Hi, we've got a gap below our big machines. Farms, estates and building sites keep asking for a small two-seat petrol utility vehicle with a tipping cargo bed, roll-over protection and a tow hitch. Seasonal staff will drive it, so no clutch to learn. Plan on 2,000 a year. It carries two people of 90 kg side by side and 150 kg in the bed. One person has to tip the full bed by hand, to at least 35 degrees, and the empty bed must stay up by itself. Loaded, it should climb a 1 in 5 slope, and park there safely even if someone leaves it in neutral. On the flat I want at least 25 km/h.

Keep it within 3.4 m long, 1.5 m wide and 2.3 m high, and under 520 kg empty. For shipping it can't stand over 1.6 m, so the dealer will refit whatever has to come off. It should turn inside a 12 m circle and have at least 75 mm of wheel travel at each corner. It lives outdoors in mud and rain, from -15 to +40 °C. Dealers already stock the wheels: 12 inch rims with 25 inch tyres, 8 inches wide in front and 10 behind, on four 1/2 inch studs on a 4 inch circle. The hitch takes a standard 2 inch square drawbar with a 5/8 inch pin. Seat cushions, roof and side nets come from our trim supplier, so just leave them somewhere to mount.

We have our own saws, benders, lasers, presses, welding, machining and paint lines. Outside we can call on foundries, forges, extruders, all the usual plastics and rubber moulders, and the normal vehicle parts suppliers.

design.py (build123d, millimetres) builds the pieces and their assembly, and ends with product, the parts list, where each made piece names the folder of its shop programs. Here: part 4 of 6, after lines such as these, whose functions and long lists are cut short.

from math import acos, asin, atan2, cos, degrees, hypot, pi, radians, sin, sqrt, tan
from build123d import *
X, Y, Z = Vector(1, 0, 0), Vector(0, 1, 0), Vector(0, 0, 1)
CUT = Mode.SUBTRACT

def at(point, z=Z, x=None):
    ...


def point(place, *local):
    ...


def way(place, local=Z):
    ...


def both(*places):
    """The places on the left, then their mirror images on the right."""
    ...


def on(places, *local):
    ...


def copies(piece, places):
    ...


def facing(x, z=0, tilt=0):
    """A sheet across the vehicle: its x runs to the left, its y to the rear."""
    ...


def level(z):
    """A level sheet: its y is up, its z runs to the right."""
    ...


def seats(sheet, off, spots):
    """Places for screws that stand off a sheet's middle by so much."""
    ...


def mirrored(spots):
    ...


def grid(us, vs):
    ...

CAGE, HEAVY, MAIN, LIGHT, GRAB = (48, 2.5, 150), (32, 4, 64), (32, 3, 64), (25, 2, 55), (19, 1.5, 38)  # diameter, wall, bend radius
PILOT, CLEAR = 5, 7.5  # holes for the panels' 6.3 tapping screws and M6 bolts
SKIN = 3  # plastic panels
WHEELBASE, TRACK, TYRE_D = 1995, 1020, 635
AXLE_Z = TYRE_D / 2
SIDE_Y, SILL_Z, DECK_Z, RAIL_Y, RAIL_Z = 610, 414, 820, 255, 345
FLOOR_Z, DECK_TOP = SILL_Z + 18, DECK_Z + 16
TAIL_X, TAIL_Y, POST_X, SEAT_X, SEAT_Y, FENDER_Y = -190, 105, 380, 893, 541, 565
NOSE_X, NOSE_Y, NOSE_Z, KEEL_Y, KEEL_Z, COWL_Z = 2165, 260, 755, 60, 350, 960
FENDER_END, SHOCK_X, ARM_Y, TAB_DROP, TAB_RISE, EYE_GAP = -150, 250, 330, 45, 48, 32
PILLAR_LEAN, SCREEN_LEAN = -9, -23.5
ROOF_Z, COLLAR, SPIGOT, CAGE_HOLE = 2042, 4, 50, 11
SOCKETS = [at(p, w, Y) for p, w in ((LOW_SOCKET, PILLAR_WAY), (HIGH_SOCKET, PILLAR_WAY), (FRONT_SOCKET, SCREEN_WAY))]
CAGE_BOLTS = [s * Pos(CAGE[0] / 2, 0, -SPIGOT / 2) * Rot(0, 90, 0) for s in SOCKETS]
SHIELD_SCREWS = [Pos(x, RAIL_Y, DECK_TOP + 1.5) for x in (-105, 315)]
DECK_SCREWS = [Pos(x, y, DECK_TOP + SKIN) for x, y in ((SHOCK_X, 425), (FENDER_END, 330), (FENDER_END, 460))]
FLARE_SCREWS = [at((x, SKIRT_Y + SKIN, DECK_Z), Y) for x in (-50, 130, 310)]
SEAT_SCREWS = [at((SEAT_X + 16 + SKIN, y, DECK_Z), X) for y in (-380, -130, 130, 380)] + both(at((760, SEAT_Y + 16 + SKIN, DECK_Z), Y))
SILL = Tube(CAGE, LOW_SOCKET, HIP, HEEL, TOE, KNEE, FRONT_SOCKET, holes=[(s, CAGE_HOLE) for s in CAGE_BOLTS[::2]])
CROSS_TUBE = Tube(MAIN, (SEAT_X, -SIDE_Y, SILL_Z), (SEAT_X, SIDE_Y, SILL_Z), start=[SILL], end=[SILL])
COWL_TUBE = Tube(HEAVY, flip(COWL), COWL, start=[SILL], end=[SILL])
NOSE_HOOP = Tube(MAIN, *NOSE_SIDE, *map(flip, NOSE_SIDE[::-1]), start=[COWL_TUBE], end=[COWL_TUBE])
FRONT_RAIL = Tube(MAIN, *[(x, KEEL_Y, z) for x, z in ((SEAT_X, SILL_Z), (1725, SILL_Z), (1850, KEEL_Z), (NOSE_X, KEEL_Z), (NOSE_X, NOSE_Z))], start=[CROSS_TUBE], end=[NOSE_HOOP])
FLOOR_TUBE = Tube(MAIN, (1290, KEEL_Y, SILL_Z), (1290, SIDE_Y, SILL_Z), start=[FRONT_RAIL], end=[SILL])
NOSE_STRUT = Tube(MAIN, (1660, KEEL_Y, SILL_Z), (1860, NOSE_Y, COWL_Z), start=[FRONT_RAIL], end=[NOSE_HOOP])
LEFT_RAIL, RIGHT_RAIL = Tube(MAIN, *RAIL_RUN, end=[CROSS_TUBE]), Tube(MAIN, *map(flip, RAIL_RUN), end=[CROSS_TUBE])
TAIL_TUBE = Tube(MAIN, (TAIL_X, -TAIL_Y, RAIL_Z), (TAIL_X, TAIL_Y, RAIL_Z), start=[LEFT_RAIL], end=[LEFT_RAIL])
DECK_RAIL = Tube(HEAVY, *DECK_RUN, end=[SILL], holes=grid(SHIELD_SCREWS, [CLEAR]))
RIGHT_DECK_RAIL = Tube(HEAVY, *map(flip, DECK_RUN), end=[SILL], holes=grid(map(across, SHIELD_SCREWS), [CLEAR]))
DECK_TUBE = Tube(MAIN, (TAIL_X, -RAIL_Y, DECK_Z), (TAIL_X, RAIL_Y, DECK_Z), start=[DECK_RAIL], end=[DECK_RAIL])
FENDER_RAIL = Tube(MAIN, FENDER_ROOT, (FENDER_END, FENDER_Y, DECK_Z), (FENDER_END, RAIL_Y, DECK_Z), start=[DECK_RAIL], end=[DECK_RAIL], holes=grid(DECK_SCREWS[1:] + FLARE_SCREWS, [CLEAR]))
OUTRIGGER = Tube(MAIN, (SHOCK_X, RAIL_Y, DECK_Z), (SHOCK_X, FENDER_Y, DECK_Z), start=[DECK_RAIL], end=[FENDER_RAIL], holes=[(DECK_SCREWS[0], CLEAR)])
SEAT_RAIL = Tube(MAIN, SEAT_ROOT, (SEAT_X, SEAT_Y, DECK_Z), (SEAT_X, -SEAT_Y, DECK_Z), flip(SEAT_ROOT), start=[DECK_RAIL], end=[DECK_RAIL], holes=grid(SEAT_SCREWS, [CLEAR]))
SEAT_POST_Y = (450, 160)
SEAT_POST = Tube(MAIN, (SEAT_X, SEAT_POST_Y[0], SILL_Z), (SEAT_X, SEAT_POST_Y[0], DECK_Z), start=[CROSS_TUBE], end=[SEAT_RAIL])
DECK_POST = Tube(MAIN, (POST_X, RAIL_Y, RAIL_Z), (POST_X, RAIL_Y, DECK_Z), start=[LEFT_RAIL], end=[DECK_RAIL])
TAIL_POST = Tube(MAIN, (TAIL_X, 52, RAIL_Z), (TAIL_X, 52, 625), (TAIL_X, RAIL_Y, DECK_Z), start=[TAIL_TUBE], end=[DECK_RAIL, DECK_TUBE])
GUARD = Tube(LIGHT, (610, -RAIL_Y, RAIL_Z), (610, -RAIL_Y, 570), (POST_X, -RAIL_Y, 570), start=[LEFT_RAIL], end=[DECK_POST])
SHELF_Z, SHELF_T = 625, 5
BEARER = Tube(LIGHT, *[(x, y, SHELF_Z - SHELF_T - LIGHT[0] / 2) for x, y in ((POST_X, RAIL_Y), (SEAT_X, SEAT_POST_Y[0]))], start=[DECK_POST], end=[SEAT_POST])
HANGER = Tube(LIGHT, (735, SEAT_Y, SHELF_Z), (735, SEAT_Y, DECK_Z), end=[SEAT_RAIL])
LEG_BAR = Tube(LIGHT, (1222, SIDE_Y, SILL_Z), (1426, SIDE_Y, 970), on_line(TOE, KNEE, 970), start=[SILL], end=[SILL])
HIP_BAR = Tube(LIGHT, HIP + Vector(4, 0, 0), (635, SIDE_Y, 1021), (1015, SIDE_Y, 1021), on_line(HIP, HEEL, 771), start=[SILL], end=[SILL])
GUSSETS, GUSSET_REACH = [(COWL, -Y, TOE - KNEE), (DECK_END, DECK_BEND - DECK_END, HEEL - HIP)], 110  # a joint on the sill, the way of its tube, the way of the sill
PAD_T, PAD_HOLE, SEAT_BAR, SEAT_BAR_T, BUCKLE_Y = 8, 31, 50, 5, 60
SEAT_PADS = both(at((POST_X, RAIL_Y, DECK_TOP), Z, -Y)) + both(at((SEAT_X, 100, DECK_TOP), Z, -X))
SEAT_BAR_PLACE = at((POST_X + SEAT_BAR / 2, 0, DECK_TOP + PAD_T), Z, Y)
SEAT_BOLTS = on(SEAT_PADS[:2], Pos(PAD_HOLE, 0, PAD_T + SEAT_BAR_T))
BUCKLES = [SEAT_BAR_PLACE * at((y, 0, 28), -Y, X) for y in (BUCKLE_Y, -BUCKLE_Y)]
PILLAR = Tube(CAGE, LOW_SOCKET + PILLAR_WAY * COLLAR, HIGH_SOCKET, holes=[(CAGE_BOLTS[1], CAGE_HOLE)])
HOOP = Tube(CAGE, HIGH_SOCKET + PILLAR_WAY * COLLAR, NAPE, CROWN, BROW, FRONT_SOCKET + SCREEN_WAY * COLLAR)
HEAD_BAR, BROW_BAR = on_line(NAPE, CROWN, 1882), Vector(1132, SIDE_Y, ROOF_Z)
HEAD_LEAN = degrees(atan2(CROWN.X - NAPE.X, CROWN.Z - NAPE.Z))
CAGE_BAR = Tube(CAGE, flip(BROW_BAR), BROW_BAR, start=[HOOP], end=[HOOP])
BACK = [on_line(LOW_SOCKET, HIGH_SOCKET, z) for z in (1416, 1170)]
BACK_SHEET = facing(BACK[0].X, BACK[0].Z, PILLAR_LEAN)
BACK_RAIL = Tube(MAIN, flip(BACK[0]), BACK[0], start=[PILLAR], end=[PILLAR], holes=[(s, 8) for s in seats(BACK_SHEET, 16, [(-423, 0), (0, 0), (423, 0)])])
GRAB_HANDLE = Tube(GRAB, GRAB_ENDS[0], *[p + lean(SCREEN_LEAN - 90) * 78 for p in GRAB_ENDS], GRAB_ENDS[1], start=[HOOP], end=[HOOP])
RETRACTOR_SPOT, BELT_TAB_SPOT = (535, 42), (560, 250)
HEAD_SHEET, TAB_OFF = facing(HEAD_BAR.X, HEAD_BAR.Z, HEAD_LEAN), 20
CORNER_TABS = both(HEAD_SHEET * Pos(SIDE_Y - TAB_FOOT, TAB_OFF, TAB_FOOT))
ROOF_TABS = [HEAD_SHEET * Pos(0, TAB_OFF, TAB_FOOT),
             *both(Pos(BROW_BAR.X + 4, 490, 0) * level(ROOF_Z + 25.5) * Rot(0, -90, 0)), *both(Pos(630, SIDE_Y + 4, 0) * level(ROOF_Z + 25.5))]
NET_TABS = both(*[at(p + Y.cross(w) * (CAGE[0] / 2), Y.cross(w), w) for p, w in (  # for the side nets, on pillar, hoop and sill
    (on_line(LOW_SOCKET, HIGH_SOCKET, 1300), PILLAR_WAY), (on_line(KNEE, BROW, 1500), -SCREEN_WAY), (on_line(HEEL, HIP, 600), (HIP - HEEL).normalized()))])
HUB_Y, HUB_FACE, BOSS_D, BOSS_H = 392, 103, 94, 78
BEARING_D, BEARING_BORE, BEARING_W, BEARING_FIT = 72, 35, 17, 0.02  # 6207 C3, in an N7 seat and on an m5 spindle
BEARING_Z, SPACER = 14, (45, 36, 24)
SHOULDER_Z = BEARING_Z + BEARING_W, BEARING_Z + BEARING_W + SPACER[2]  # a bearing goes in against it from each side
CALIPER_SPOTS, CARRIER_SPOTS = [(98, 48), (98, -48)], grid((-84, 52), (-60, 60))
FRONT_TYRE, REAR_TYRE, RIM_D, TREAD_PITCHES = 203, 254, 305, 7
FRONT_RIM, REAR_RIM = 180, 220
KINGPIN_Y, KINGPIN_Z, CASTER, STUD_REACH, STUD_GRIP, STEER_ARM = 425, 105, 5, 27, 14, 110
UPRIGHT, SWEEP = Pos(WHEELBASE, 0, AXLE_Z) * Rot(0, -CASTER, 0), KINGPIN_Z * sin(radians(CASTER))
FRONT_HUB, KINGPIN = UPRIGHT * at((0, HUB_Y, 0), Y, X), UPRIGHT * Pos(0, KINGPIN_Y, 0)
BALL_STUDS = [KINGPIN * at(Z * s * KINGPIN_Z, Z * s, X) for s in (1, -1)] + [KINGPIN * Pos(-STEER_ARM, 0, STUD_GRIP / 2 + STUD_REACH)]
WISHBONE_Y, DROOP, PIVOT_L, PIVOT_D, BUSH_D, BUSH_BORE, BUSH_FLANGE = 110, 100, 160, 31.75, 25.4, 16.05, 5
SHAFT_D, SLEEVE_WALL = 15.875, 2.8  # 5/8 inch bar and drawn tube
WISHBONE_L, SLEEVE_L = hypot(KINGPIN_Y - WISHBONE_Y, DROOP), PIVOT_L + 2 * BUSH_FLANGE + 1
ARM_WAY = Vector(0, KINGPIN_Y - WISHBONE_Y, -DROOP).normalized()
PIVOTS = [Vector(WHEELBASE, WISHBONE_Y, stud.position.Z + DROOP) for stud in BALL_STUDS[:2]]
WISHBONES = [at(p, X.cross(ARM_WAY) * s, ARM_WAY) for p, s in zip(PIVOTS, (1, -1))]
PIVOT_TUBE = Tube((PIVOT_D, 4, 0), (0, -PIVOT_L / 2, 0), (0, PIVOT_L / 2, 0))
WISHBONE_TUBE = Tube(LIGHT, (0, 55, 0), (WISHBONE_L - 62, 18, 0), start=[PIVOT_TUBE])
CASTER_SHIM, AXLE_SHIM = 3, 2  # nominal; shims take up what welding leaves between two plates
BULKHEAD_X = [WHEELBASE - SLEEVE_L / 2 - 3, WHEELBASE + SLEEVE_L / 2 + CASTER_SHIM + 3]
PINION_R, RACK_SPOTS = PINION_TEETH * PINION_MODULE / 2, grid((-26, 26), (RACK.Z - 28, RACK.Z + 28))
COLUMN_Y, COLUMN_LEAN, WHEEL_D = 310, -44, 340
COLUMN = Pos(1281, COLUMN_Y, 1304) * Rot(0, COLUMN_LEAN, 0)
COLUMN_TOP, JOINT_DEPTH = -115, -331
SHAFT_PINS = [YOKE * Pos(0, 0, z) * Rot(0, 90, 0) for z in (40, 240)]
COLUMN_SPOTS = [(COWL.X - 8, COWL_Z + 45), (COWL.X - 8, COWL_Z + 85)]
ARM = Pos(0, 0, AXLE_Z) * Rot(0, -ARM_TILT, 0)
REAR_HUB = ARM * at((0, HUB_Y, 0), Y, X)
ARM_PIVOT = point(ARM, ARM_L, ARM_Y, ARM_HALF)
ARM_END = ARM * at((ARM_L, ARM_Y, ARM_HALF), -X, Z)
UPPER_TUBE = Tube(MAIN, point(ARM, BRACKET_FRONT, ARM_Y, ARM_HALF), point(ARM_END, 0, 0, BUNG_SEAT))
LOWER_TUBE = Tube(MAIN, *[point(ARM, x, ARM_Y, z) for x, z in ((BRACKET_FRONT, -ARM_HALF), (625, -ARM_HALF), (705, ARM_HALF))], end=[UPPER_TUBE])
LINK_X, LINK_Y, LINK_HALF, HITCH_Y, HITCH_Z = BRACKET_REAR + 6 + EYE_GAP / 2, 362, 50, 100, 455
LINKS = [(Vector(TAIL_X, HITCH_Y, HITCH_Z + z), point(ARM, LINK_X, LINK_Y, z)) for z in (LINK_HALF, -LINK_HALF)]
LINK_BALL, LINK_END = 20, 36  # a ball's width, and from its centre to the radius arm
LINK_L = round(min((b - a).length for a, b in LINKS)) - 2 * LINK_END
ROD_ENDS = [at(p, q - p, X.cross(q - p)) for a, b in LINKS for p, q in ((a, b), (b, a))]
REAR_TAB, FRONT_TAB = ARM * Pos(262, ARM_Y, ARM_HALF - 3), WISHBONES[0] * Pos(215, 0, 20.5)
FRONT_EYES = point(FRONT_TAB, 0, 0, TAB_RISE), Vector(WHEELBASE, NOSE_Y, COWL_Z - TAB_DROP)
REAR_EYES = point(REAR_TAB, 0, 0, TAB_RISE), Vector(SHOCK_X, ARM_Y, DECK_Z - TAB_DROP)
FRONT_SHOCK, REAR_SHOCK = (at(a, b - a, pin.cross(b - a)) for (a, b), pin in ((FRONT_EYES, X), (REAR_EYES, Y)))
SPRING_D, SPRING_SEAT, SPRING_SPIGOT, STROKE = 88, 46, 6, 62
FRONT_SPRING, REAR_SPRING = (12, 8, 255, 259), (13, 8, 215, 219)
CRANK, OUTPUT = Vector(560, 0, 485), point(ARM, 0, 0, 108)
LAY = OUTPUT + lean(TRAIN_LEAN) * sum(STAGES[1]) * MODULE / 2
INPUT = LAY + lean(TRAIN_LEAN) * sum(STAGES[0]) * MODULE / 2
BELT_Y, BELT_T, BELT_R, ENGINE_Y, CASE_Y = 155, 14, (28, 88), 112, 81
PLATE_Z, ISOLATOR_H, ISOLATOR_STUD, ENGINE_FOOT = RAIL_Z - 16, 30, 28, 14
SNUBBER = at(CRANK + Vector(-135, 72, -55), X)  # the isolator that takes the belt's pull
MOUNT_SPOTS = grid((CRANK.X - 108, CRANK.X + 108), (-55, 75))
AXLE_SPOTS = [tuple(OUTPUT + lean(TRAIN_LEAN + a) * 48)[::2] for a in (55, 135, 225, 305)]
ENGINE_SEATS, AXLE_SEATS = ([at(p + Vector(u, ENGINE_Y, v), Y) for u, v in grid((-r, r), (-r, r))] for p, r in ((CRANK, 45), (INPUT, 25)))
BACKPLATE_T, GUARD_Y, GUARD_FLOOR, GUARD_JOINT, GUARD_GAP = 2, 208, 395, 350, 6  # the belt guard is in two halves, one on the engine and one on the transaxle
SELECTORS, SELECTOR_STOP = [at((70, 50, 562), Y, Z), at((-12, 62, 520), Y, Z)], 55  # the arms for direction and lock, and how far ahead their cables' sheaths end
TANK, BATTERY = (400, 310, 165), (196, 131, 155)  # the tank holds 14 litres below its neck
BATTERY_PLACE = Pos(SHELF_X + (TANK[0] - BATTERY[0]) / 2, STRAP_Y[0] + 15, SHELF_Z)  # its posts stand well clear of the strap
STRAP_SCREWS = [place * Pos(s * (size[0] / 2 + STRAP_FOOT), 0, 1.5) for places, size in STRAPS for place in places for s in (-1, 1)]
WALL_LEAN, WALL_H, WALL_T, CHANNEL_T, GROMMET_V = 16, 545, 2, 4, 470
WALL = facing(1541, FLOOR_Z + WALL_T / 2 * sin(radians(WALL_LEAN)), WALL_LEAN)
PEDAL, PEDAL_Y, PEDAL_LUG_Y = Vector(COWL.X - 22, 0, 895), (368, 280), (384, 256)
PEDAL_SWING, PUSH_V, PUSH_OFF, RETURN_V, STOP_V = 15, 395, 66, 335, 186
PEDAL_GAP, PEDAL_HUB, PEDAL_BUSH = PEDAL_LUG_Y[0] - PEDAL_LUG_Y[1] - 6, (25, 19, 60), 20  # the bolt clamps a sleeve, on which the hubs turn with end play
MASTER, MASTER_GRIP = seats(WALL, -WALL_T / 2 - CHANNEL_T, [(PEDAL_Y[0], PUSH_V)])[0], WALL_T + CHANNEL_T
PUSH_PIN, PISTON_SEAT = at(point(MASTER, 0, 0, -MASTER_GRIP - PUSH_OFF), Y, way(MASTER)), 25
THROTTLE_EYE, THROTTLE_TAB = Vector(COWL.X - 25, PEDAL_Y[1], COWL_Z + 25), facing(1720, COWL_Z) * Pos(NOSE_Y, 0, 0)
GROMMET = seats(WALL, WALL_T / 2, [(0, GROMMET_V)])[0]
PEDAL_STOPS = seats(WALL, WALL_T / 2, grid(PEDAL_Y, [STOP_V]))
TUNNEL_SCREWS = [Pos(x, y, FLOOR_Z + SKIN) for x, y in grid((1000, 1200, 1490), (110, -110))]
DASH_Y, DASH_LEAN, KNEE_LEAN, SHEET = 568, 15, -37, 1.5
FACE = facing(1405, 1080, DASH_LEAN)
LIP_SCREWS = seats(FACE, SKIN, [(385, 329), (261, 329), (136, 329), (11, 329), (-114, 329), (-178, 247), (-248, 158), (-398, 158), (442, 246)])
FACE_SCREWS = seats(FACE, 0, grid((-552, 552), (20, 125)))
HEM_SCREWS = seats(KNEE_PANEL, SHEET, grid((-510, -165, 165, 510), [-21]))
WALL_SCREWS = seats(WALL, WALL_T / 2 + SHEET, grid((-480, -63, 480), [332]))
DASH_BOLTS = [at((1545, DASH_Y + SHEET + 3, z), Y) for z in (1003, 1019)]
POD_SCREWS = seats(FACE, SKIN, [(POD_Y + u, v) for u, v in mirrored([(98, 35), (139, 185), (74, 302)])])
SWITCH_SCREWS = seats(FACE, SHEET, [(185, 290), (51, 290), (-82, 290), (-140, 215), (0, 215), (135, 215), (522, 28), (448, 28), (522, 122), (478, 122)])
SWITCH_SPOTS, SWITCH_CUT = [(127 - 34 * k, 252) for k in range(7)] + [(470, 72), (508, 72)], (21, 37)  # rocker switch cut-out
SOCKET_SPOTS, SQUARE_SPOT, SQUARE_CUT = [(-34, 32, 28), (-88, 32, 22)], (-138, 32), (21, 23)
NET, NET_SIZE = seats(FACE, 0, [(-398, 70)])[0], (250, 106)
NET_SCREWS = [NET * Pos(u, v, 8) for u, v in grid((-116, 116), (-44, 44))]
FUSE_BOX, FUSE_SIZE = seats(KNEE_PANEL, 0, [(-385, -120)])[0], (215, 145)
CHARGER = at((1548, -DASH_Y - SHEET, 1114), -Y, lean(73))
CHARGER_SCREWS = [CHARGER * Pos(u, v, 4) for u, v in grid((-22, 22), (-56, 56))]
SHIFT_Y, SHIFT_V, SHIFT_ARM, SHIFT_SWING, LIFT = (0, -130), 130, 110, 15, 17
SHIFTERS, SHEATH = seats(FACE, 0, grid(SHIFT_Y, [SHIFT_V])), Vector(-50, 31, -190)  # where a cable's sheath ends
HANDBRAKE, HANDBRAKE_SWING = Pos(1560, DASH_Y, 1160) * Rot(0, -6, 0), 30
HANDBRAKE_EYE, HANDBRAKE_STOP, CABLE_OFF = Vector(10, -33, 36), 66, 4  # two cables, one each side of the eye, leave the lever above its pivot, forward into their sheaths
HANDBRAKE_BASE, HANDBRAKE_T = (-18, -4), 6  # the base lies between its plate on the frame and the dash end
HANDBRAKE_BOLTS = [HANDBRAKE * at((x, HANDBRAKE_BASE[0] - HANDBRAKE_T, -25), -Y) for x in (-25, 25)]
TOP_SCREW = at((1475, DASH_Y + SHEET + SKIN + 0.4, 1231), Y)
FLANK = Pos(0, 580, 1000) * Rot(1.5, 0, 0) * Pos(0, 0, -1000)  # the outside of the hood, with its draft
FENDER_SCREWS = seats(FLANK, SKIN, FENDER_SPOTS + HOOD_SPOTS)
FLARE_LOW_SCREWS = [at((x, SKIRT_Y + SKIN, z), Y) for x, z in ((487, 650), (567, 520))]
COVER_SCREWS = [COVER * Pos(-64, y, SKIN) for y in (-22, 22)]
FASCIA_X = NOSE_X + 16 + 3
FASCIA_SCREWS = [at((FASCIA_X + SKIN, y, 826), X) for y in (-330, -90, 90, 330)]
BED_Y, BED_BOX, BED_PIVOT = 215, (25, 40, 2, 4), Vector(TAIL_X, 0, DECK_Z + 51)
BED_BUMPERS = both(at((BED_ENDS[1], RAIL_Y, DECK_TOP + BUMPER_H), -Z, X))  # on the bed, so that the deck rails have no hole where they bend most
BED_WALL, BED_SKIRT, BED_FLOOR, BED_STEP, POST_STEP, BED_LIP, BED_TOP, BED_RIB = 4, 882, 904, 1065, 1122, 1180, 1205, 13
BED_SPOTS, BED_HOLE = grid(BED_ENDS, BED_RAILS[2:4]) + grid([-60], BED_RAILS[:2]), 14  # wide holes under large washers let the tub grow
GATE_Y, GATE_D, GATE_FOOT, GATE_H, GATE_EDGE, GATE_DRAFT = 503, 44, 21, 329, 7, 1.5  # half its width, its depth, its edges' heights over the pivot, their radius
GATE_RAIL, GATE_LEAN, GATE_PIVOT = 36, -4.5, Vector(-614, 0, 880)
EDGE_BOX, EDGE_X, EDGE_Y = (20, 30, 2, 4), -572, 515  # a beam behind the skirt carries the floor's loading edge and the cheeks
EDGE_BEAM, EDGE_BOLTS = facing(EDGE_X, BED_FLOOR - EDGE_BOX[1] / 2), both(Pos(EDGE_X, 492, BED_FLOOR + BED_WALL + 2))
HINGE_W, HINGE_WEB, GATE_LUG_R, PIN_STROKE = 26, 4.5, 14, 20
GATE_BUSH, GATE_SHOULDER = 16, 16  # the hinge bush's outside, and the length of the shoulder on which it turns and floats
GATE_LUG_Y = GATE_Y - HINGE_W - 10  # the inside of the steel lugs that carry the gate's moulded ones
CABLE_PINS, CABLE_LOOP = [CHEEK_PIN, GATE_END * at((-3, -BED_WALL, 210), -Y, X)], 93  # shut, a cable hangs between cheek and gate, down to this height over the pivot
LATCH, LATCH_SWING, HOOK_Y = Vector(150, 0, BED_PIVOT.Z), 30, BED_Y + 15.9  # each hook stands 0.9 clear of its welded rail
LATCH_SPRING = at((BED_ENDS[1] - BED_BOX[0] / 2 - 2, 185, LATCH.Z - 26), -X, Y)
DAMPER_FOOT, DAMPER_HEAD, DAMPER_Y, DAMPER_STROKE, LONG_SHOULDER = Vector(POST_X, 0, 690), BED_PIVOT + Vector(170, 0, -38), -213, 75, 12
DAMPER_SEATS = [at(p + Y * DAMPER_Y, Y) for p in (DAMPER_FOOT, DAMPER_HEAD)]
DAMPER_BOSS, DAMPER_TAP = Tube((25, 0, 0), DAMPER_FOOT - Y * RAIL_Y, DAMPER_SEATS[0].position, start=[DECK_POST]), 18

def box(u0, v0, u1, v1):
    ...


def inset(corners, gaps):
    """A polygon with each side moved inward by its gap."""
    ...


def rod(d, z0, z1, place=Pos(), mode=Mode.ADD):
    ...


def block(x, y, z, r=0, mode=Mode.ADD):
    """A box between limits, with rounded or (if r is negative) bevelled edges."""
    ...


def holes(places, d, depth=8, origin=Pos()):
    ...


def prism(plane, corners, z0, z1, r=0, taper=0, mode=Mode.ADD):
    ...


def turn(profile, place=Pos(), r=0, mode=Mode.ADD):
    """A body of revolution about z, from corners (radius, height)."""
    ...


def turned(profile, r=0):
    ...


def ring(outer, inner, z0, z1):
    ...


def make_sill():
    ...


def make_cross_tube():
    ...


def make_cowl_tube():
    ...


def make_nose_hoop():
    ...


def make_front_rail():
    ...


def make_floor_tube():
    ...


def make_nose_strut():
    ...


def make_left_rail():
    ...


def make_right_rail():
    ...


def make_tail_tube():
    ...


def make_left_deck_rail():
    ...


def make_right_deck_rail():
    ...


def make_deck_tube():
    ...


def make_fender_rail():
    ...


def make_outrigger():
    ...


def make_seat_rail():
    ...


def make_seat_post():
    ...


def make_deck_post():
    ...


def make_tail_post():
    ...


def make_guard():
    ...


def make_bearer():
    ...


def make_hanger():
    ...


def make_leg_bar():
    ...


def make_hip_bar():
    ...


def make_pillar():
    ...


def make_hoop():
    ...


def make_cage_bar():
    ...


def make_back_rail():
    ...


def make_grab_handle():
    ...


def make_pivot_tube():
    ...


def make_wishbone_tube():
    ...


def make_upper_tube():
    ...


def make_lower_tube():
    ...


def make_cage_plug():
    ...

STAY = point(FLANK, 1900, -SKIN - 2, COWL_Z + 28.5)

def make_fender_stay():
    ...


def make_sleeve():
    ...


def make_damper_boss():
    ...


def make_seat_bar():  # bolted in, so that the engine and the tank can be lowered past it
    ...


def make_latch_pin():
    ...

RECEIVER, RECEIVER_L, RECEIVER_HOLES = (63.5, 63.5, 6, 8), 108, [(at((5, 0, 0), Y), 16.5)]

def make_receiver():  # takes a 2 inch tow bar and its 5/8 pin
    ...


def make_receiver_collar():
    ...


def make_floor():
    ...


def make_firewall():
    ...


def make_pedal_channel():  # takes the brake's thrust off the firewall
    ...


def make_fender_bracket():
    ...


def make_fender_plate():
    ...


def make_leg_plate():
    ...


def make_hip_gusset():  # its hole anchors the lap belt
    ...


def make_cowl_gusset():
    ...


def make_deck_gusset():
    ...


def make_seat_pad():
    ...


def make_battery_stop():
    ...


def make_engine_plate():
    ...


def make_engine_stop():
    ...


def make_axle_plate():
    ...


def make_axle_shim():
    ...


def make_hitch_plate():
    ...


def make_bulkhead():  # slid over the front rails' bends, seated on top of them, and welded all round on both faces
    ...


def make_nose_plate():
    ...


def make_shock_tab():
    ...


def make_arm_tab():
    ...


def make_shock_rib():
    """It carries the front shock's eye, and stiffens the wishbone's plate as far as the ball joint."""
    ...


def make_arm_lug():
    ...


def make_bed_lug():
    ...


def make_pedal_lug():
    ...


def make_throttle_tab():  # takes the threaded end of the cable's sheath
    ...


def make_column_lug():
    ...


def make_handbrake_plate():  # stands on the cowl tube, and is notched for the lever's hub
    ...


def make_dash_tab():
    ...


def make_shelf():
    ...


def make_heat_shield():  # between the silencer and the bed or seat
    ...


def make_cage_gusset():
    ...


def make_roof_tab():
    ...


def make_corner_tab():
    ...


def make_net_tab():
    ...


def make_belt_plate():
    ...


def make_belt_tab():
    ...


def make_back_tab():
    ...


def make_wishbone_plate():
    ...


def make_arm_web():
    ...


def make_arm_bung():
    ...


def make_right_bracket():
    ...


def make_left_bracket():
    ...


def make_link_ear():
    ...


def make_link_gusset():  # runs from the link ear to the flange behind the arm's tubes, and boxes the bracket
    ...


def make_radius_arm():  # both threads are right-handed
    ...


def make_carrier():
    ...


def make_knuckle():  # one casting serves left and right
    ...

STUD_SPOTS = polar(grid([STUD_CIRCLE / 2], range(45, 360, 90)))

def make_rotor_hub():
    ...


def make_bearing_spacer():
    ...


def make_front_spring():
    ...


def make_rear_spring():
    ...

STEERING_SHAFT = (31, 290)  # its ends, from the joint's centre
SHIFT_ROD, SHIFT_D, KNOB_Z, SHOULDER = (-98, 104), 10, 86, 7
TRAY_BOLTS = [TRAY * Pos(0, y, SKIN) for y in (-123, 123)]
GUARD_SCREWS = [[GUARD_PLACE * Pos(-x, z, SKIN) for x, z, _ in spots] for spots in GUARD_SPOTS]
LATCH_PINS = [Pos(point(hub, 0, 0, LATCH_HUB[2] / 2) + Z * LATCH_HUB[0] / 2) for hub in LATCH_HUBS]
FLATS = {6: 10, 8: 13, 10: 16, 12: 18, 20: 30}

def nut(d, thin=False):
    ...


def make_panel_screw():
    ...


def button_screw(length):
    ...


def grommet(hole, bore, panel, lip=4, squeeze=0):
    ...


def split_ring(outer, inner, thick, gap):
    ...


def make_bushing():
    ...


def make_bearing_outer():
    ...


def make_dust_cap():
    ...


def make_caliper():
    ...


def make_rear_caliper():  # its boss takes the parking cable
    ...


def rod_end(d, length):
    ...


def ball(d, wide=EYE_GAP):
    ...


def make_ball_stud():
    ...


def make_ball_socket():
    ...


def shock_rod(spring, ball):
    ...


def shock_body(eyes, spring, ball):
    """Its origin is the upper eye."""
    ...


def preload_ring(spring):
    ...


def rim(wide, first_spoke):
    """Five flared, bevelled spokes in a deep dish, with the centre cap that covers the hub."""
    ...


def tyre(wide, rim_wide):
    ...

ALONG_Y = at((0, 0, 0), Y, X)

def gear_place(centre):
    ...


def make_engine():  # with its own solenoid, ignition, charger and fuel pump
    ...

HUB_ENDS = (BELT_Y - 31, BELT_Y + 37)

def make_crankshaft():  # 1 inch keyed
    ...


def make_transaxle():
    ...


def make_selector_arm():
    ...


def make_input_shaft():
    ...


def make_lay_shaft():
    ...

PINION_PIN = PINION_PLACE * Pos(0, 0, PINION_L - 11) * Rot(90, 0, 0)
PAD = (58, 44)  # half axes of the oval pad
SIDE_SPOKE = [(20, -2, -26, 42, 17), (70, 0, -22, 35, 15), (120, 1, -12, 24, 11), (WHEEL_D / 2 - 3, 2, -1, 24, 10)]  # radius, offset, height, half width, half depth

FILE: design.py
WHEEL_SPOKES = [(90, SIDE_SPOKE), (270, [(r, -y, *rest) for r, y, *rest in SIDE_SPOKE]), (180, [(18, 0, -27, 42, 16), (65, 0, -24, 29, 14), (120, 0, -13, 21, 11), (WHEEL_D / 2 - 3, 0, -1, 27, 10)])]


def make_steering_wheel():
    with BuildPart() as wheel:
        Torus(WHEEL_D / 2, 15)
        hub_end = COLUMN_TOP + BUSH_FLANGE + 0.3
        turn([(0, -30), (44, -30), (40, -46), (20, -66), (15, hub_end), (0, hub_end)])
        for a, rows in WHEEL_SPOKES:
            add(Solid.make_loft([Rot(0, 0, a) * Plane((r, y, z), x_dir=Y, z_dir=X).location * Wire.make_ellipse(w, h) for r, y, z, w, h in rows]))
        for top, less in ((-7, -1), (-1, 5)):
            with BuildSketch(Plane.XY.offset(-38)) as pad:
                Ellipse(PAD[0] - less, PAD[1] - less, 90)
            extrude(pad.sketch, top + 38)
        rod(SHAFT_D + 0.05, -120, JOINT_DEPTH + STEERING_SHAFT[1], mode=CUT)
        rod(6, -20, 20, COLUMN.inverse() * SHAFT_PINS[1], CUT)
    return wheel.part


def make_master_cylinder():  # one port serves the front brakes and one the rear
    with BuildPart() as cylinder:
        prism(Plane.XY, box(-40, -18, 40, 18), 0, 16, 10)
        rod(32, 0, 140)
        block((-22, 22), (10, 70), (35, 125), 8)
        rod(19.1, 0, 80, mode=CUT)
        holes([Pos(x, 0, 16) for x in (-30, 30)], 8, 16)
    return cylinder.part


def make_master_piston():
    with BuildPart() as piston:
        turn([(6, 12), (9.5, 12), (9.5, 50), (0, 50), (0, PISTON_SEAT), (4.5, PISTON_SEAT)])
        with Locations((0, 0, PISTON_SEAT)):
            Sphere(5.02, mode=CUT)
    return piston.part


def make_push_rod():
    """With its adjustable clevis, DIN 71752 G8 x 16; x runs from the pin to the piston."""
    with BuildPart() as piece:
        length, along = MASTER_GRIP + PUSH_OFF + PISTON_SEAT, Rot(0, 90, 0)
        prism(Plane.XY, [(-10, -8, 7), (26, -8), (26, 8), (-10, 8, 7)], -8, 8)
        block((-11, 16), (-9, 9), (-4, 4), mode=CUT)
        rod(8.05, -9, 9, mode=CUT)
        rod(14, 26, 36, along)
        rod(8, 36, length, along)
        with Locations((length, 0)):
            Sphere(5)
    return piece.part


def make_knob():  # set with thread lock
    return turned([(5, KNOB_Z), (12, KNOB_Z), (13, 96), (27, 98, 3), (26, 113, 4), (18, 119), (0, 119), (0, SHIFT_ROD[1] + 2), (5, SHIFT_ROD[1] + 2)])


def make_handbrake_base():
    with BuildPart() as base:
        back = HANDBRAKE_BASE[1]
        block((-36, 36), HANDBRAKE_BASE, (-38, 16), 3)
        block((20, HANDBRAKE_STOP), (back - 6, back), (0, HANDBRAKE_EYE.Z + 8))
        block((HANDBRAKE_STOP - 5, HANDBRAKE_STOP), (HANDBRAKE_EYE.Y - 11, back), (HANDBRAKE_EYE.Z - 8, HANDBRAKE_EYE.Z + 8))
        for s in (-1, 1):
            rod(6, -6, 1, at((HANDBRAKE_STOP, HANDBRAKE_EYE.Y + CABLE_OFF * s, HANDBRAKE_EYE.Z), X), CUT)
        rod(12, -46, back, ALONG_Y)
        holes([HANDBRAKE.inverse() * b for b in HANDBRAKE_BOLTS], 8, 24)
    return base.part


def make_handbrake_lever():
    with BuildPart() as lever:
        rod(36, -46, -18.3, ALONG_Y)
        turn([(0, 0), (10, 0), (10, 140), (13, 145), (14, 266, 3), (7, 266), (7, 277), (0, 277)], Pos(0, -33))
        rod(12.1, -47, 0, ALONG_Y, CUT)
    return lever.part


def terminals(z, spots=(-5, 5)):
    for x in spots:
        block((x - 0.4, x + 0.4), (-3, 3), (z - 9, z + 1))


def round_unit(hole, bezel, deep, sheet, tabs=(-5, 5)):
    """A lamp, gauge, switch or socket that snaps into a panel."""
    with BuildPart() as unit:
        r = hole / 2
        turn([(0, -deep), (r - 0.2, -deep), (r - 0.2, -sheet - 6), (r + 0.5, -sheet - 0.1), (r - 0.2, -sheet - 0.1), (r - 0.2, 0), (bezel / 2, 0), (bezel / 2, 5, 2), (r - 2, 5), (r - 3, 3), (0, 3)])
        terminals(-deep, tabs)
    return unit.part


def clip_in(w, h, deep, sheet):
    """The body and barbs of a unit that snaps into a cut-out."""
    block((0.2 - w / 2, w / 2 - 0.2), (0.2 - h / 2, h / 2 - 0.2), (-deep, 0))
    prism(Plane.YZ, mirrored([(h / 2 - 0.3, -sheet - 7), (h / 2 + 0.6, -sheet - 0.1)]), -5, 5)


def rocker(wired):
    with BuildPart() as switch:
        prism(Plane.XY, box(-12, -22, 12, 22), 0, 2, 2)
        prism(Plane.YZ, [(-19, 1), (19, 1), (19, 4), (0, 6), (-19, 12)], -10, 10)
        clip_in(*SWITCH_CUT, 22 if wired else 10, SHEET)
        if wired:
            terminals(-22)
    return switch.part


def make_square_plug():
    with BuildPart() as plug:
        prism(Plane.XY, box(-13, -14, 13, 14), 0, 4, 2, 10)
        prism(Plane.XY, box(-9, -10, 9, 10), 2.5, 5, 1, mode=CUT)
        clip_in(*SQUARE_CUT, 10, SHEET)
    return plug.part


FUSE_WAYS = dict(zip(("battery", "charger", "key", "run", "lamps", "outlet"), range(-5, 6, 2)))  # its terminals; charger, key, lamps and outlet each have a fuse


def make_fuse_box():
    with BuildPart() as unit:
        prism(Plane.XY, box(*[s * size / 2 for s in (-1, 1) for size in FUSE_SIZE]), 0, 12, 28, 25)
        clip_in(160, 100, 30, SHEET)
        terminals(-30, [5 * k for k in FUSE_WAYS.values()])
    return unit.part


def make_net():
    with BuildPart() as net:
        frame = box(*[s * size / 2 for s in (-1, 1) for size in NET_SIZE])
        prism(Plane.XY, frame, 0, 8, 9)
        prism(Plane.XY, inset(frame, 16), 2, 9, 6, mode=CUT)
        holes(NET_SCREWS, CLEAR, 9, NET)
    return net.part


def make_charger():
    with BuildPart() as unit:
        prism(Plane.XY, box(-36, -72, 36, 72), 0, 12, 14)
        prism(Plane.XY, box(-30, -65, 30, 65), 4, 13, 8, mode=CUT)
        for y in (-22, 22):
            rod(18, -15, 20, Pos(0, y))
        holes(CHARGER_SCREWS, CLEAR, 5, CHARGER)
    return unit.part


def make_retractor():
    with BuildPart() as unit:
        prism(Plane.YZ, [(1.5, 72), (50, 72, 5), (85, 92, 5), (85, 158, 6), (1.5, 162)], -48, 48)
        prism(Plane.XZ, box(-18, 24, 18, 90), -4.5, -1.5, 12)
        block((-24, 24), (20, 22), (155, 236))  # webbing
        holes([at((0, 4.5, RETRACTOR_SPOT[1]), Y)], 11)
    return unit.part


def make_buckle():
    with BuildPart() as unit:
        prism(Plane.YZ, [(-15, 0), (40, 0), (130, 75), (127.5, 78), (38.5, 4), (-15, 4)], -14, 14)
        prism(Plane.YZ, [(129, 59), (187, 107), (169, 129), (111, 81)], -24, 24, 6)
        holes([Pos(0, 0, 4)], 11)
    return unit.part


# ---------------------------------------------------------------- where the copies go
def pair(place, off):
    """Two sheets, one each side of a place."""
    return [place * Pos(0, s * off, 0) for s in (1, -1)]


def heads(middles, grip):
    return [m * Pos(0, 0, grip / 2) for m in middles]


def tails(middles, grip):
    return [m * Pos(0, 0, -grip / 2) * Rot(180, 0, 0) for m in middles]


def gusset_place(joint, along, down):
    return at(joint, along.cross(down).cross(along), along)


def behind(screws, grip):
    """The places of nuts."""
    return on(screws, at((0, 0, -grip), -Z))


FRONT_HUBS, REAR_HUBS = both(FRONT_HUB), both(REAR_HUB)
HUBS = FRONT_HUBS + REAR_HUBS
BEARINGS = on(HUBS, Pos(0, 0, BEARING_Z), Pos(0, 0, SHOULDER_Z[1]))
ARMS = both(*WISHBONES)
PIVOT_AXES = both(*[at(p, X, Y) for p in PIVOTS])
COLUMN_TUBE = COLUMN * Pos(0, 0, COLUMN_TOP - PIVOT_L / 2)
BUSHINGS = [p for axis in (*PIVOT_AXES, COLUMN_TUBE) for p in heads([axis], PIVOT_L) + tails([axis], PIVOT_L)]
WISHBONE_PLATES = [at(point(w, 0, 0, 16.5), X * s, ARM_WAY) for w, s in zip(WISHBONES, (-1, 1))]
SOCKET_PLACES = both(*on(WISHBONES, Pos(WISHBONE_L, SWEEP)))
PIVOT_PINS, PIVOT_GRIP = on(PIVOT_AXES, Pos(0, 0, CASTER_SHIM / 2)), SLEEVE_L + CASTER_SHIM + 12
FRONT_PINS, REAR_PINS = (both(*[at(p, pin, Z) for p in eyes]) for eyes, pin in ((FRONT_EYES, -X), (REAR_EYES, Y)))
LINK_PINS = both(*[at(p, pin, Y) for a, b in LINKS for p, pin in ((a, -X), (b, -way(ARM, X)))])
LINK_SPACERS = [p for pin in LINK_PINS for p in heads([pin], LINK_BALL) + tails([pin], LINK_BALL)]
ARM_PINS, CAGE_PINS = both(at(ARM_PIVOT, -Y, X)), both(*[s * Pos(0, 0, -CAGE[0] / 2) for s in CAGE_BOLTS])
JAM_NUTS = both(*[p for end in ROD_ENDS[::2] for p in (end * Pos(0, 0, LINK_END) * Rot(180, 0, 0), end * Pos(0, 0, LINK_END + LINK_L))])
PEDAL_PIN, PEDAL_GRIP = at(PEDAL + Y * sum(PEDAL_LUG_Y) / 2, Y, X), PEDAL_GAP + 12
PEDAL_HUBS = on([PEDAL_PIN], Pos(0, 0, PEDAL_GAP / 4), Pos(0, 0, -PEDAL_GAP / 4))
PEDAL_SPRINGS = seats(WALL, WALL_T / 2, grid(PEDAL_Y, [RETURN_V]))
RETRACTORS = [BACK_SHEET * Pos(s * RETRACTOR_SPOT[0], 0, 0) for s in (1, -1)]
RETRACTOR_PINS = on(RETRACTORS, at((0, 1.5, RETRACTOR_SPOT[1]), Y))
MOUNTS = [Pos(x, y, PLATE_Z) for x, y in MOUNT_SPOTS]
SHIFT_ARMS = on(SHIFTERS, Rot(0, 0, 90))
SHIFT_PINS = on(SHIFT_ARMS, at((0, 11.5 - SHOULDER, -SHIFT_ARM), -Y))
GATE_SCREWS = both(at(GATE_PIVOT + Y * (GATE_LUG_Y + 5 + GATE_SHOULDER), Y, X))
GATE_BUSHES = both(at(GATE_PIVOT + Y * (GATE_Y - HINGE_W), -Y, X))
BED_PINS = both(at(BED_PIVOT + Y * (BED_Y + 18.5), Y, X))
BED_BOLTS = [Pos(x, y, BED_FLOOR + BED_WALL + 2) for x, y in BED_SPOTS]
BED_GRIP = 2 + BED_WALL + BED_RIB + BED_BOX[1]
PULLEYS = [Pos(p) * ALONG_Y for p in (CRANK, INPUT)]
SHAFT_ENDS = on(PULLEYS, Pos(0, 0, HUB_ENDS[1]))
SKIRT_BOLTS = both(*FLARE_LOW_SCREWS, *COVER_SCREWS)
FRAME_BOLTS = [(both(*FLARE_SCREWS), 2 * SKIN), (both(*DECK_SCREWS) + SEAT_SCREWS, SKIN), (both(*SHIELD_SCREWS), 1.5)]
SMALL_UNITS = seats(FACE, 0, [s[:2] for s in SOCKET_SPOTS])
PLACES = {  # screws and nuts, which go in along their own z
    "Dash screw": LIP_SCREWS + FACE_SCREWS + HEM_SCREWS + POD_SCREWS + SWITCH_SCREWS + NET_SCREWS + both(TOP_SCREW),
    "Dash mount screw": WALL_SCREWS + both(*DASH_BOLTS),
    "Charger screw": CHARGER_SCREWS,
    "Body screw": both(*FENDER_SCREWS),
    "Skirt bolt": SKIRT_BOLTS, "Skirt nut": behind(SKIRT_BOLTS, 2 * SKIN),
    "Tray bolt": TRAY_BOLTS, "Tray nut": behind(TRAY_BOLTS, 2 * SKIN),
    "Fascia bolt": FASCIA_SCREWS, "Fascia nut": behind(FASCIA_SCREWS, SKIN + 3),
    "Frame bolt": [s for screws, _ in FRAME_BOLTS for s in screws], "Frame nut": [s for screws, panel in FRAME_BOLTS for s in behind(screws, panel + MAIN[0])],
    "Tunnel screw": TUNNEL_SCREWS,
    "Strap bolt": STRAP_SCREWS, "Strap nut": behind(STRAP_SCREWS, 1.5 + SHELF_T),
    "Case screw, locking patch": on(ENGINE_SEATS + AXLE_SEATS, Pos(0, 0, BACKPLATE_T)),
    "Guard screw": GUARD_SCREWS[0] + GUARD_SCREWS[1],
    "Seat bolt": SEAT_BOLTS, "Seat nut": behind(SEAT_BOLTS, SEAT_BAR_T + PAD_T),
    "Buckle bolt": on(BUCKLES, Pos(0, 0, 4)), "Buckle nut": behind(BUCKLES, SEAT_BAR_T),
    "Pedal screw": on(PEDAL_STOPS, Pos(0, 0, 5)) + PEDAL_SPRINGS, "Bed screw": [LATCH_SPRING, *on(BED_BUMPERS, Pos(0, 0, 5))],
    "Cage bolt": heads(CAGE_PINS, CAGE[0]), "Cage nut": tails(CAGE_PINS, CAGE[0]),
    "Belt bolt": heads(RETRACTOR_PINS, 6), "Belt nut": tails(RETRACTOR_PINS, 6),
    "Pivot bolt": heads(PIVOT_PINS, PIVOT_GRIP), "Pivot nut": tails(PIVOT_PINS, PIVOT_GRIP),
    "Ball joint nut": behind(both(*BALL_STUDS[:2]), STUD_REACH + STUD_GRIP), "Tie rod nut": behind(both(BALL_STUDS[2]), STUD_REACH + STUD_GRIP),
    "Shock bolt": heads(FRONT_PINS + REAR_PINS, EYE_GAP + 10), "Shock nut": tails(FRONT_PINS + REAR_PINS, EYE_GAP + 10),
    "Link bolt": heads(LINK_PINS, EYE_GAP + 12), "Link nut": tails(LINK_PINS, EYE_GAP + 12),
    "Arm bolt": heads(ARM_PINS, EYE_GAP + 16), "Arm nut": tails(ARM_PINS, EYE_GAP + 16),
    "Pedal bolt": heads([PEDAL_PIN], PEDAL_GRIP), "Pedal nut": tails([PEDAL_PIN], PEDAL_GRIP),
    "Axle bolt": on(FRONT_HUBS, at((0, 0, BEARING_Z - 6), -Z)), "Axle nut": on(HUBS, Pos(0, 0, HUB_FACE)),
    "Caliper bolt, thread lock": on(HUBS, *[at((x, y, -12), -Z) for x, y in CALIPER_SPOTS]),
    "Carrier bolt, thread lock": on(REAR_HUBS, *[at((x, y, -6), -Z) for x, y in CARRIER_SPOTS]),
    "Wheel stud": on(HUBS, *[Pos(x, y, HUB_FACE - 10) for x, y in STUD_SPOTS]),

    "Wheel nut": on(HUBS, *[Pos(x, y, HUB_FACE + 12) for x, y in STUD_SPOTS]),

    "Transaxle bolt, thread lock": both(*[at((x, CASE_Y + AXLE_SHIM + 6, z), Y) for x, z in AXLE_SPOTS]),
    "Column bolt, thread lock": [at((x, COLUMN_Y + s * (PIVOT_D / 2 + 5), z), Y * s) for s in (1, -1) for x, z in COLUMN_SPOTS],
    "Shaft bolt, thread lock": on(SHAFT_ENDS, Pos(0, 0, 4)),
    "Rack bolt, thread lock": [at((BULKHEAD_X[0] + 3, y, z), X) for y, z in RACK_SPOTS],
    "Master bolt, thread lock": on([MASTER], *[at((x, 0, -MASTER_GRIP), -Z) for x in (-30, 30)]),
    "Handbrake bolt, thread lock": HANDBRAKE_BOLTS,
    "Mount nut": behind(MOUNTS, 5) + behind([SNUBBER], 4) + on(MOUNTS, Pos(0, 0, ISOLATOR_H + ENGINE_FOOT)),
    "Shoulder screw": SHIFT_PINS, "Shoulder nut": behind(SHIFT_PINS, SHOULDER + 3),
    "Gate screw": GATE_SCREWS, "Gate nut": behind(GATE_SCREWS, GATE_SHOULDER + 5), "Cable pin": both(*CABLE_PINS),
    "Damper screw, thread lock": on(DAMPER_SEATS, Pos(0, 0, LONG_SHOULDER)), "Hook pin": LATCH_PINS,
    "Bed bolt": BED_BOLTS, "Bed nut": behind(BED_BOLTS, BED_GRIP), "Edge bolt": EDGE_BOLTS, "Edge nut": behind(EDGE_BOLTS, 2 + BED_WALL + EDGE_BOX[1]),
    "Cross pin": on([SHAFT_PINS[0], SHAFT_PINS[1], PINION_PIN], Pos(0, 0, 15)),
}


if __name__ == "__main__":
    screw, button = make_panel_screw(), button_screw(16)
    m6_nut, m8_nut, m10_nut, m12_nut, m20_nut = map(nut, FLATS)
    assembly = Compound(children=[
        *copies(make_sill(), both(SILL.place)),  # Sill
        CROSS_TUBE.place * make_cross_tube(),  # Cross tube
        COWL_TUBE.place * make_cowl_tube(),  # Cowl tube
        NOSE_HOOP.place * make_nose_hoop(),  # Nose hoop
        *copies(make_front_rail(), both(FRONT_RAIL.place)),  # Front rail
        *copies(make_floor_tube(), both(FLOOR_TUBE.place)),  # Floor tube
        *copies(make_nose_strut(), both(NOSE_STRUT.place)),  # Nose strut
        LEFT_RAIL.place * make_left_rail(),  # Left rail
        RIGHT_RAIL.place * make_right_rail(),  # Right rail
        TAIL_TUBE.place * make_tail_tube(),  # Tail tube
        *copies(make_tail_post(), both(TAIL_POST.place)),  # Tail post
        DECK_RAIL.place * make_left_deck_rail(),  # Left deck rail
        RIGHT_DECK_RAIL.place * make_right_deck_rail(),  # Right deck rail
        DECK_TUBE.place * make_deck_tube(),  # Deck tube
        *copies(make_deck_post(), both(DECK_POST.place)),  # Deck post
        *copies(make_fender_rail(), both(FENDER_RAIL.place)),  # Fender rail
        *copies(make_outrigger(), both(OUTRIGGER.place)),  # Outrigger
        SEAT_RAIL.place * make_seat_rail(),  # Seat rail
        *copies(make_seat_post(), both(*[Pos(0, y - SEAT_POST_Y[0], 0) * SEAT_POST.place for y in SEAT_POST_Y])),  # Seat post
        GUARD.place * make_guard(),  # Guard
        *copies(make_bearer(), both(BEARER.place)),  # Bearer
        *copies(make_hanger(), both(HANGER.place)),  # Hanger
        *copies(make_leg_bar(), both(LEG_BAR.place)),  # Leg bar
        *copies(make_hip_bar(), both(HIP_BAR.place)),  # Hip bar
        at((STAY.X, 0, COWL_Z + 28.5), Y) * make_fender_stay(),  # Fender stay
        level(FLOOR_Z - 1) * make_floor(),  # Floor
        WALL * make_firewall(),  # Firewall
        WALL * make_pedal_channel(),  # Pedal channel
        GROMMET * grommet(40, 32, WALL_T),  # Grommet
        *copies(make_fender_bracket(), both(FLANK * Pos(0, -1, 0))),  # Fender bracket
        *copies(make_fender_plate(), both(FLANK * Pos(0, -SKIN - 1, 0))),  # Fender plate
        *copies(make_leg_plate(), both(Pos(0, SIDE_Y, 0))),  # Leg plate
        *copies(make_hip_gusset(), both(Pos(0, SIDE_Y, 0))),  # Hip gusset
        *copies(make_cowl_gusset(), both(gusset_place(*GUSSETS[0]))),  # Cowl gusset
        *copies(make_deck_gusset(), both(gusset_place(*GUSSETS[1]))),  # Deck gusset
        *copies(make_seat_pad(), on(SEAT_PADS, level(PAD_T / 2))),  # Seat pad
        SEAT_BAR_PLACE * make_seat_bar(),  # Seat bar
        *copies(make_buckle(), BUCKLES),  # Belt buckle
        DAMPER_BOSS.place * make_damper_boss(),  # Damper boss
        *copies(make_battery_stop(), pair(BATTERY_PLACE, BATTERY[1] / 2 + 2)),  # Battery stop
        level(PLATE_Z - 2.5) * make_engine_plate(),  # Engine plate
        make_engine_stop(),  # Engine stop
        *copies(make_axle_plate(), both(Pos(0, CASE_Y + AXLE_SHIM + 3, 0))),  # Axle plate
        *copies(make_axle_shim(), both(Pos(0, CASE_Y + AXLE_SHIM / 2, 0))),  # Axle shim
        *copies(make_hitch_plate(), pair(facing(TAIL_X, HITCH_Z), 19)),  # Hitch plate
        Pos(TAIL_X - 22 - RECEIVER_L / 2, 0, HITCH_Z) * Rot(0, 0, 180) * make_receiver(),  # Receiver
        facing(TAIL_X - 18 - RECEIVER_L, HITCH_Z) * make_receiver_collar(),  # Receiver collar
        *copies(make_bulkhead(), map(facing, BULKHEAD_X)),  # Bulkhead
        facing(FASCIA_X - 1.5) * make_nose_plate(),  # Nose plate
        *copies(make_shock_tab(), both(*pair(facing(WHEELBASE, COWL_Z) * Pos(NOSE_Y, 0, 0), 18.5)) + both(*pair(Pos(SHOCK_X, ARM_Y, DECK_Z), 18.5))),  # Shock tab
        *copies(make_arm_lug(), both(*pair(Pos(SEAT_X, ARM_Y, SILL_Z), 20))),  # Arm lug
        *copies(make_bed_lug(), both(*pair(Pos(TAIL_X, BED_Y, DECK_Z), 16))),  # Bed lug
        *copies(make_pedal_lug(), [Pos(0, y, 0) for y in PEDAL_LUG_Y]),  # Pedal lug
        THROTTLE_TAB * make_throttle_tab(),  # Throttle tab
        *copies(make_column_lug(), pair(Pos(0, COLUMN_Y, 0), PIVOT_D / 2 - 5)),  # Column lug
        *copies(make_latch_pin(), both(at((LATCH.X, RAIL_Y - 16, DECK_Z), -Y))),  # Latch pin
        Pos(0, HANDBRAKE_BOLTS[0].position.Y + HANDBRAKE_T / 2, 0) * make_handbrake_plate(),  # Handbrake plate
        *copies(make_dash_tab(), [Pos(), Pos(2 * DASH_BOLTS[0].position.X, 0, 0) * Rot(0, 0, 180)]),  # Dash tab
        *copies(make_shelf(), both(level(SHELF_Z - SHELF_T / 2))[::-1]),  # Shelf
        make_heat_shield(),  # Heat shield

        *copies(make_pillar(), both(PILLAR.place)),  # Pillar
        *copies(make_back_rail(), [Pos(p - BACK[0]) * BACK_RAIL.place for p in BACK]),  # Back rail
        *copies(make_cage_plug(), both(*SOCKETS)),  # Cage plug
        *copies(make_hoop(), both(HOOP.place)),  # Hoop
        *copies(make_cage_bar(), [CAGE_BAR.place, Pos(HEAD_BAR.X, 0, HEAD_BAR.Z) * Rot(0, HEAD_LEAN - 90, 0) * Pos(-BROW_BAR.X, 0, -ROOF_Z) * CAGE_BAR.place]),  # Cage bar
        GRAB_HANDLE.place * make_grab_handle(),  # Grab handle
        *copies(make_cage_gusset(), both(HEAD_SHEET * Pos(SIDE_Y - 24, 0, -24))),  # Cage gusset
        *copies(make_roof_tab(), ROOF_TABS),  # Roof tab
        *copies(make_corner_tab(), CORNER_TABS),  # Corner tab
        *copies(make_net_tab(), NET_TABS),  # Net tab
        *copies(make_belt_plate(), RETRACTORS),  # Belt plate
        *copies(make_belt_tab(), both(BACK_SHEET * Pos(BELT_TAB_SPOT[0], 0, BELT_TAB_SPOT[1]))),  # Belt tab
        *copies(make_back_tab(), both(facing(BACK[1].X, BACK[1].Z, PILLAR_LEAN) * Pos(545, 0, 0))),  # Back tab
        *copies(make_retractor(), RETRACTORS),  # Belt retractor

        *copies(make_pivot_tube(), [w * PIVOT_TUBE.place for w in ARMS] + [COLUMN_TUBE * Rot(90, 0, 0) * PIVOT_TUBE.place]),  # Pivot tube
        *copies(make_wishbone_tube(), on(ARMS, WISHBONE_TUBE.place, Rot(180, 0, 0) * WISHBONE_TUBE.place)),  # Wishbone tube
        *copies(make_wishbone_plate(), both(*WISHBONE_PLATES)),  # Wishbone plate
        *copies(make_shock_rib(), both(*pair(FRONT_TAB, 18.5))),  # Shock rib
        *copies(make_arm_tab(), both(*pair(REAR_TAB, 18.5))),  # Arm tab
        *copies(make_bushing(), BUSHINGS),  # Bushing

        *copies(make_sleeve(), PIVOT_AXES),  # Sleeve

        *copies(ring(32, 10.5, 0, CASTER_SHIM), heads(PIVOT_AXES, SLEEVE_L)),  # Caster shim
        *copies(make_ball_socket(), SOCKET_PLACES),  # Ball joint socket
        *copies(split_ring(29.9, 23.9, 1.2, 4.2), on(SOCKET_PLACES, Pos(0, 0, 20.55))),  # Socket clip
        *copies(make_ball_stud(), both(*BALL_STUDS[:2])),  # Ball joint stud
        *copies(make_knuckle(), FRONT_HUBS),  # Knuckle
        *copies(shock_rod(FRONT_SPRING, 0), both(FRONT_SHOCK)),  # Front shock rod
        *copies(shock_body(FRONT_EYES, FRONT_SPRING, 0), both(Pos(FRONT_EYES[1] - FRONT_EYES[0]) * FRONT_SHOCK)),  # Front shock body
        *copies(make_front_spring(), both(FRONT_SHOCK * Pos(0, 0, SPRING_SEAT))),  # Front spring
        *copies(preload_ring(FRONT_SPRING), both(FRONT_SHOCK * Pos(0, 0, SPRING_SEAT + FRONT_SPRING[2]))),  # Front preload ring

        *copies(make_upper_tube(), both(UPPER_TUBE.place)),  # Upper tube
        *copies(make_lower_tube(), both(LOWER_TUBE.place)),  # Lower tube
        *copies(make_arm_web(), both(ARM * Pos(0, ARM_Y, 0))),  # Arm web
        ARM * make_left_bracket(),  # Left bracket
        ARM * make_right_bracket(),  # Right bracket
        *copies(make_link_ear(), both(ARM * facing(LINK_X + EYE_GAP / 2 + 3))),  # Link ear
        *copies(make_link_gusset(), both(*[ARM * Pos(0, 0, z) * Rot(-90, 0, 0) for z in (79, -79)])),  # Link gusset
        *copies(make_arm_bung(), both(ARM_END)),  # Arm bung
        *copies(rod_end(20, 84), both(ARM_END)),  # Arm rod end
        *copies(ball(20), ARM_PINS),  # Arm ball
        *copies(nut(20, True), both(ARM_END * Pos(0, 0, 38))),  # Arm jam nut
        *copies(make_radius_arm(), both(*on(ROD_ENDS[::2], Pos(0, 0, LINK_END)))),  # Radius arm
        *copies(rod_end(12, 60), both(*ROD_ENDS)),  # Link rod end
        *copies(ball(12, LINK_BALL), LINK_PINS),  # Link ball
        *copies(ring(16, 12.2, 0, (EYE_GAP - LINK_BALL) / 2), LINK_SPACERS),  # Link spacer
        *copies(nut(12, True), JAM_NUTS),  # Link jam nut
        *copies(make_carrier(), REAR_HUBS),  # Carrier
        *copies(shock_rod(REAR_SPRING, 11.04), both(REAR_SHOCK)),  # Rear shock rod
        *copies(shock_body(REAR_EYES, REAR_SPRING, 11.04), both(Pos(REAR_EYES[1] - REAR_EYES[0]) * REAR_SHOCK)),  # Rear shock body
        *copies(ball(12), REAR_PINS),  # Rear shock ball
        *copies(make_rear_spring(), both(REAR_SHOCK * Pos(0, 0, SPRING_SEAT))),  # Rear spring
        *copies(preload_ring(REAR_SPRING), both(REAR_SHOCK * Pos(0, 0, SPRING_SEAT + REAR_SPRING[2]))),  # Rear preload ring

        *copies(make_bearing_outer(), BEARINGS),  # Bearing outer ring
        *copies(ring(47.9, BEARING_BORE, 0, BEARING_W), BEARINGS),  # Bearing inner ring
        *copies(make_bearing_spacer(), BEARINGS[1::2]),  # Bearing spacer
        *copies(make_rotor_hub(), HUBS),  # Rotor hub
        *copies(make_caliper(), FRONT_HUBS),  # Caliper
        *copies(make_rear_caliper(), REAR_HUBS),  # Rear caliper
        *copies(ring(44, 21, -6, 0), on(FRONT_HUBS, Pos(0, 0, BEARING_Z))),  # Axle washer
        *copies(make_dust_cap(), on(HUBS, Pos(0, 0, HUB_FACE))),  # Dust cap
        *copies(rim(FRONT_RIM, -CASTER), on(FRONT_HUBS, Pos(0, 0, HUB_FACE))),  # Front rim
        *copies(rim(REAR_RIM, 18), on(REAR_HUBS, Pos(0, 0, HUB_FACE))),  # Rear rim
        *copies(tyre(FRONT_TYRE, FRONT_RIM), both(at((WHEELBASE, TRACK / 2, AXLE_Z), Y, X))),  # Front tyre
        *copies(tyre(REAR_TYRE, REAR_RIM), on(both(at((0, TRACK / 2, AXLE_Z), Y, X)), Rot(0, 0, -10))),  # Rear tyre

        Pos(CRANK) * make_engine(),  # Engine
        PULLEYS[0] * make_crankshaft(),  # Crankshaft
        make_transaxle(),  # Transaxle
        *copies(make_selector_arm(), SELECTORS),  # Selector arm
        PULLEYS[1] * make_input_shaft(),  # Input shaft
        gear_place(LAY) * make_lay_shaft(),  # Lay shaft
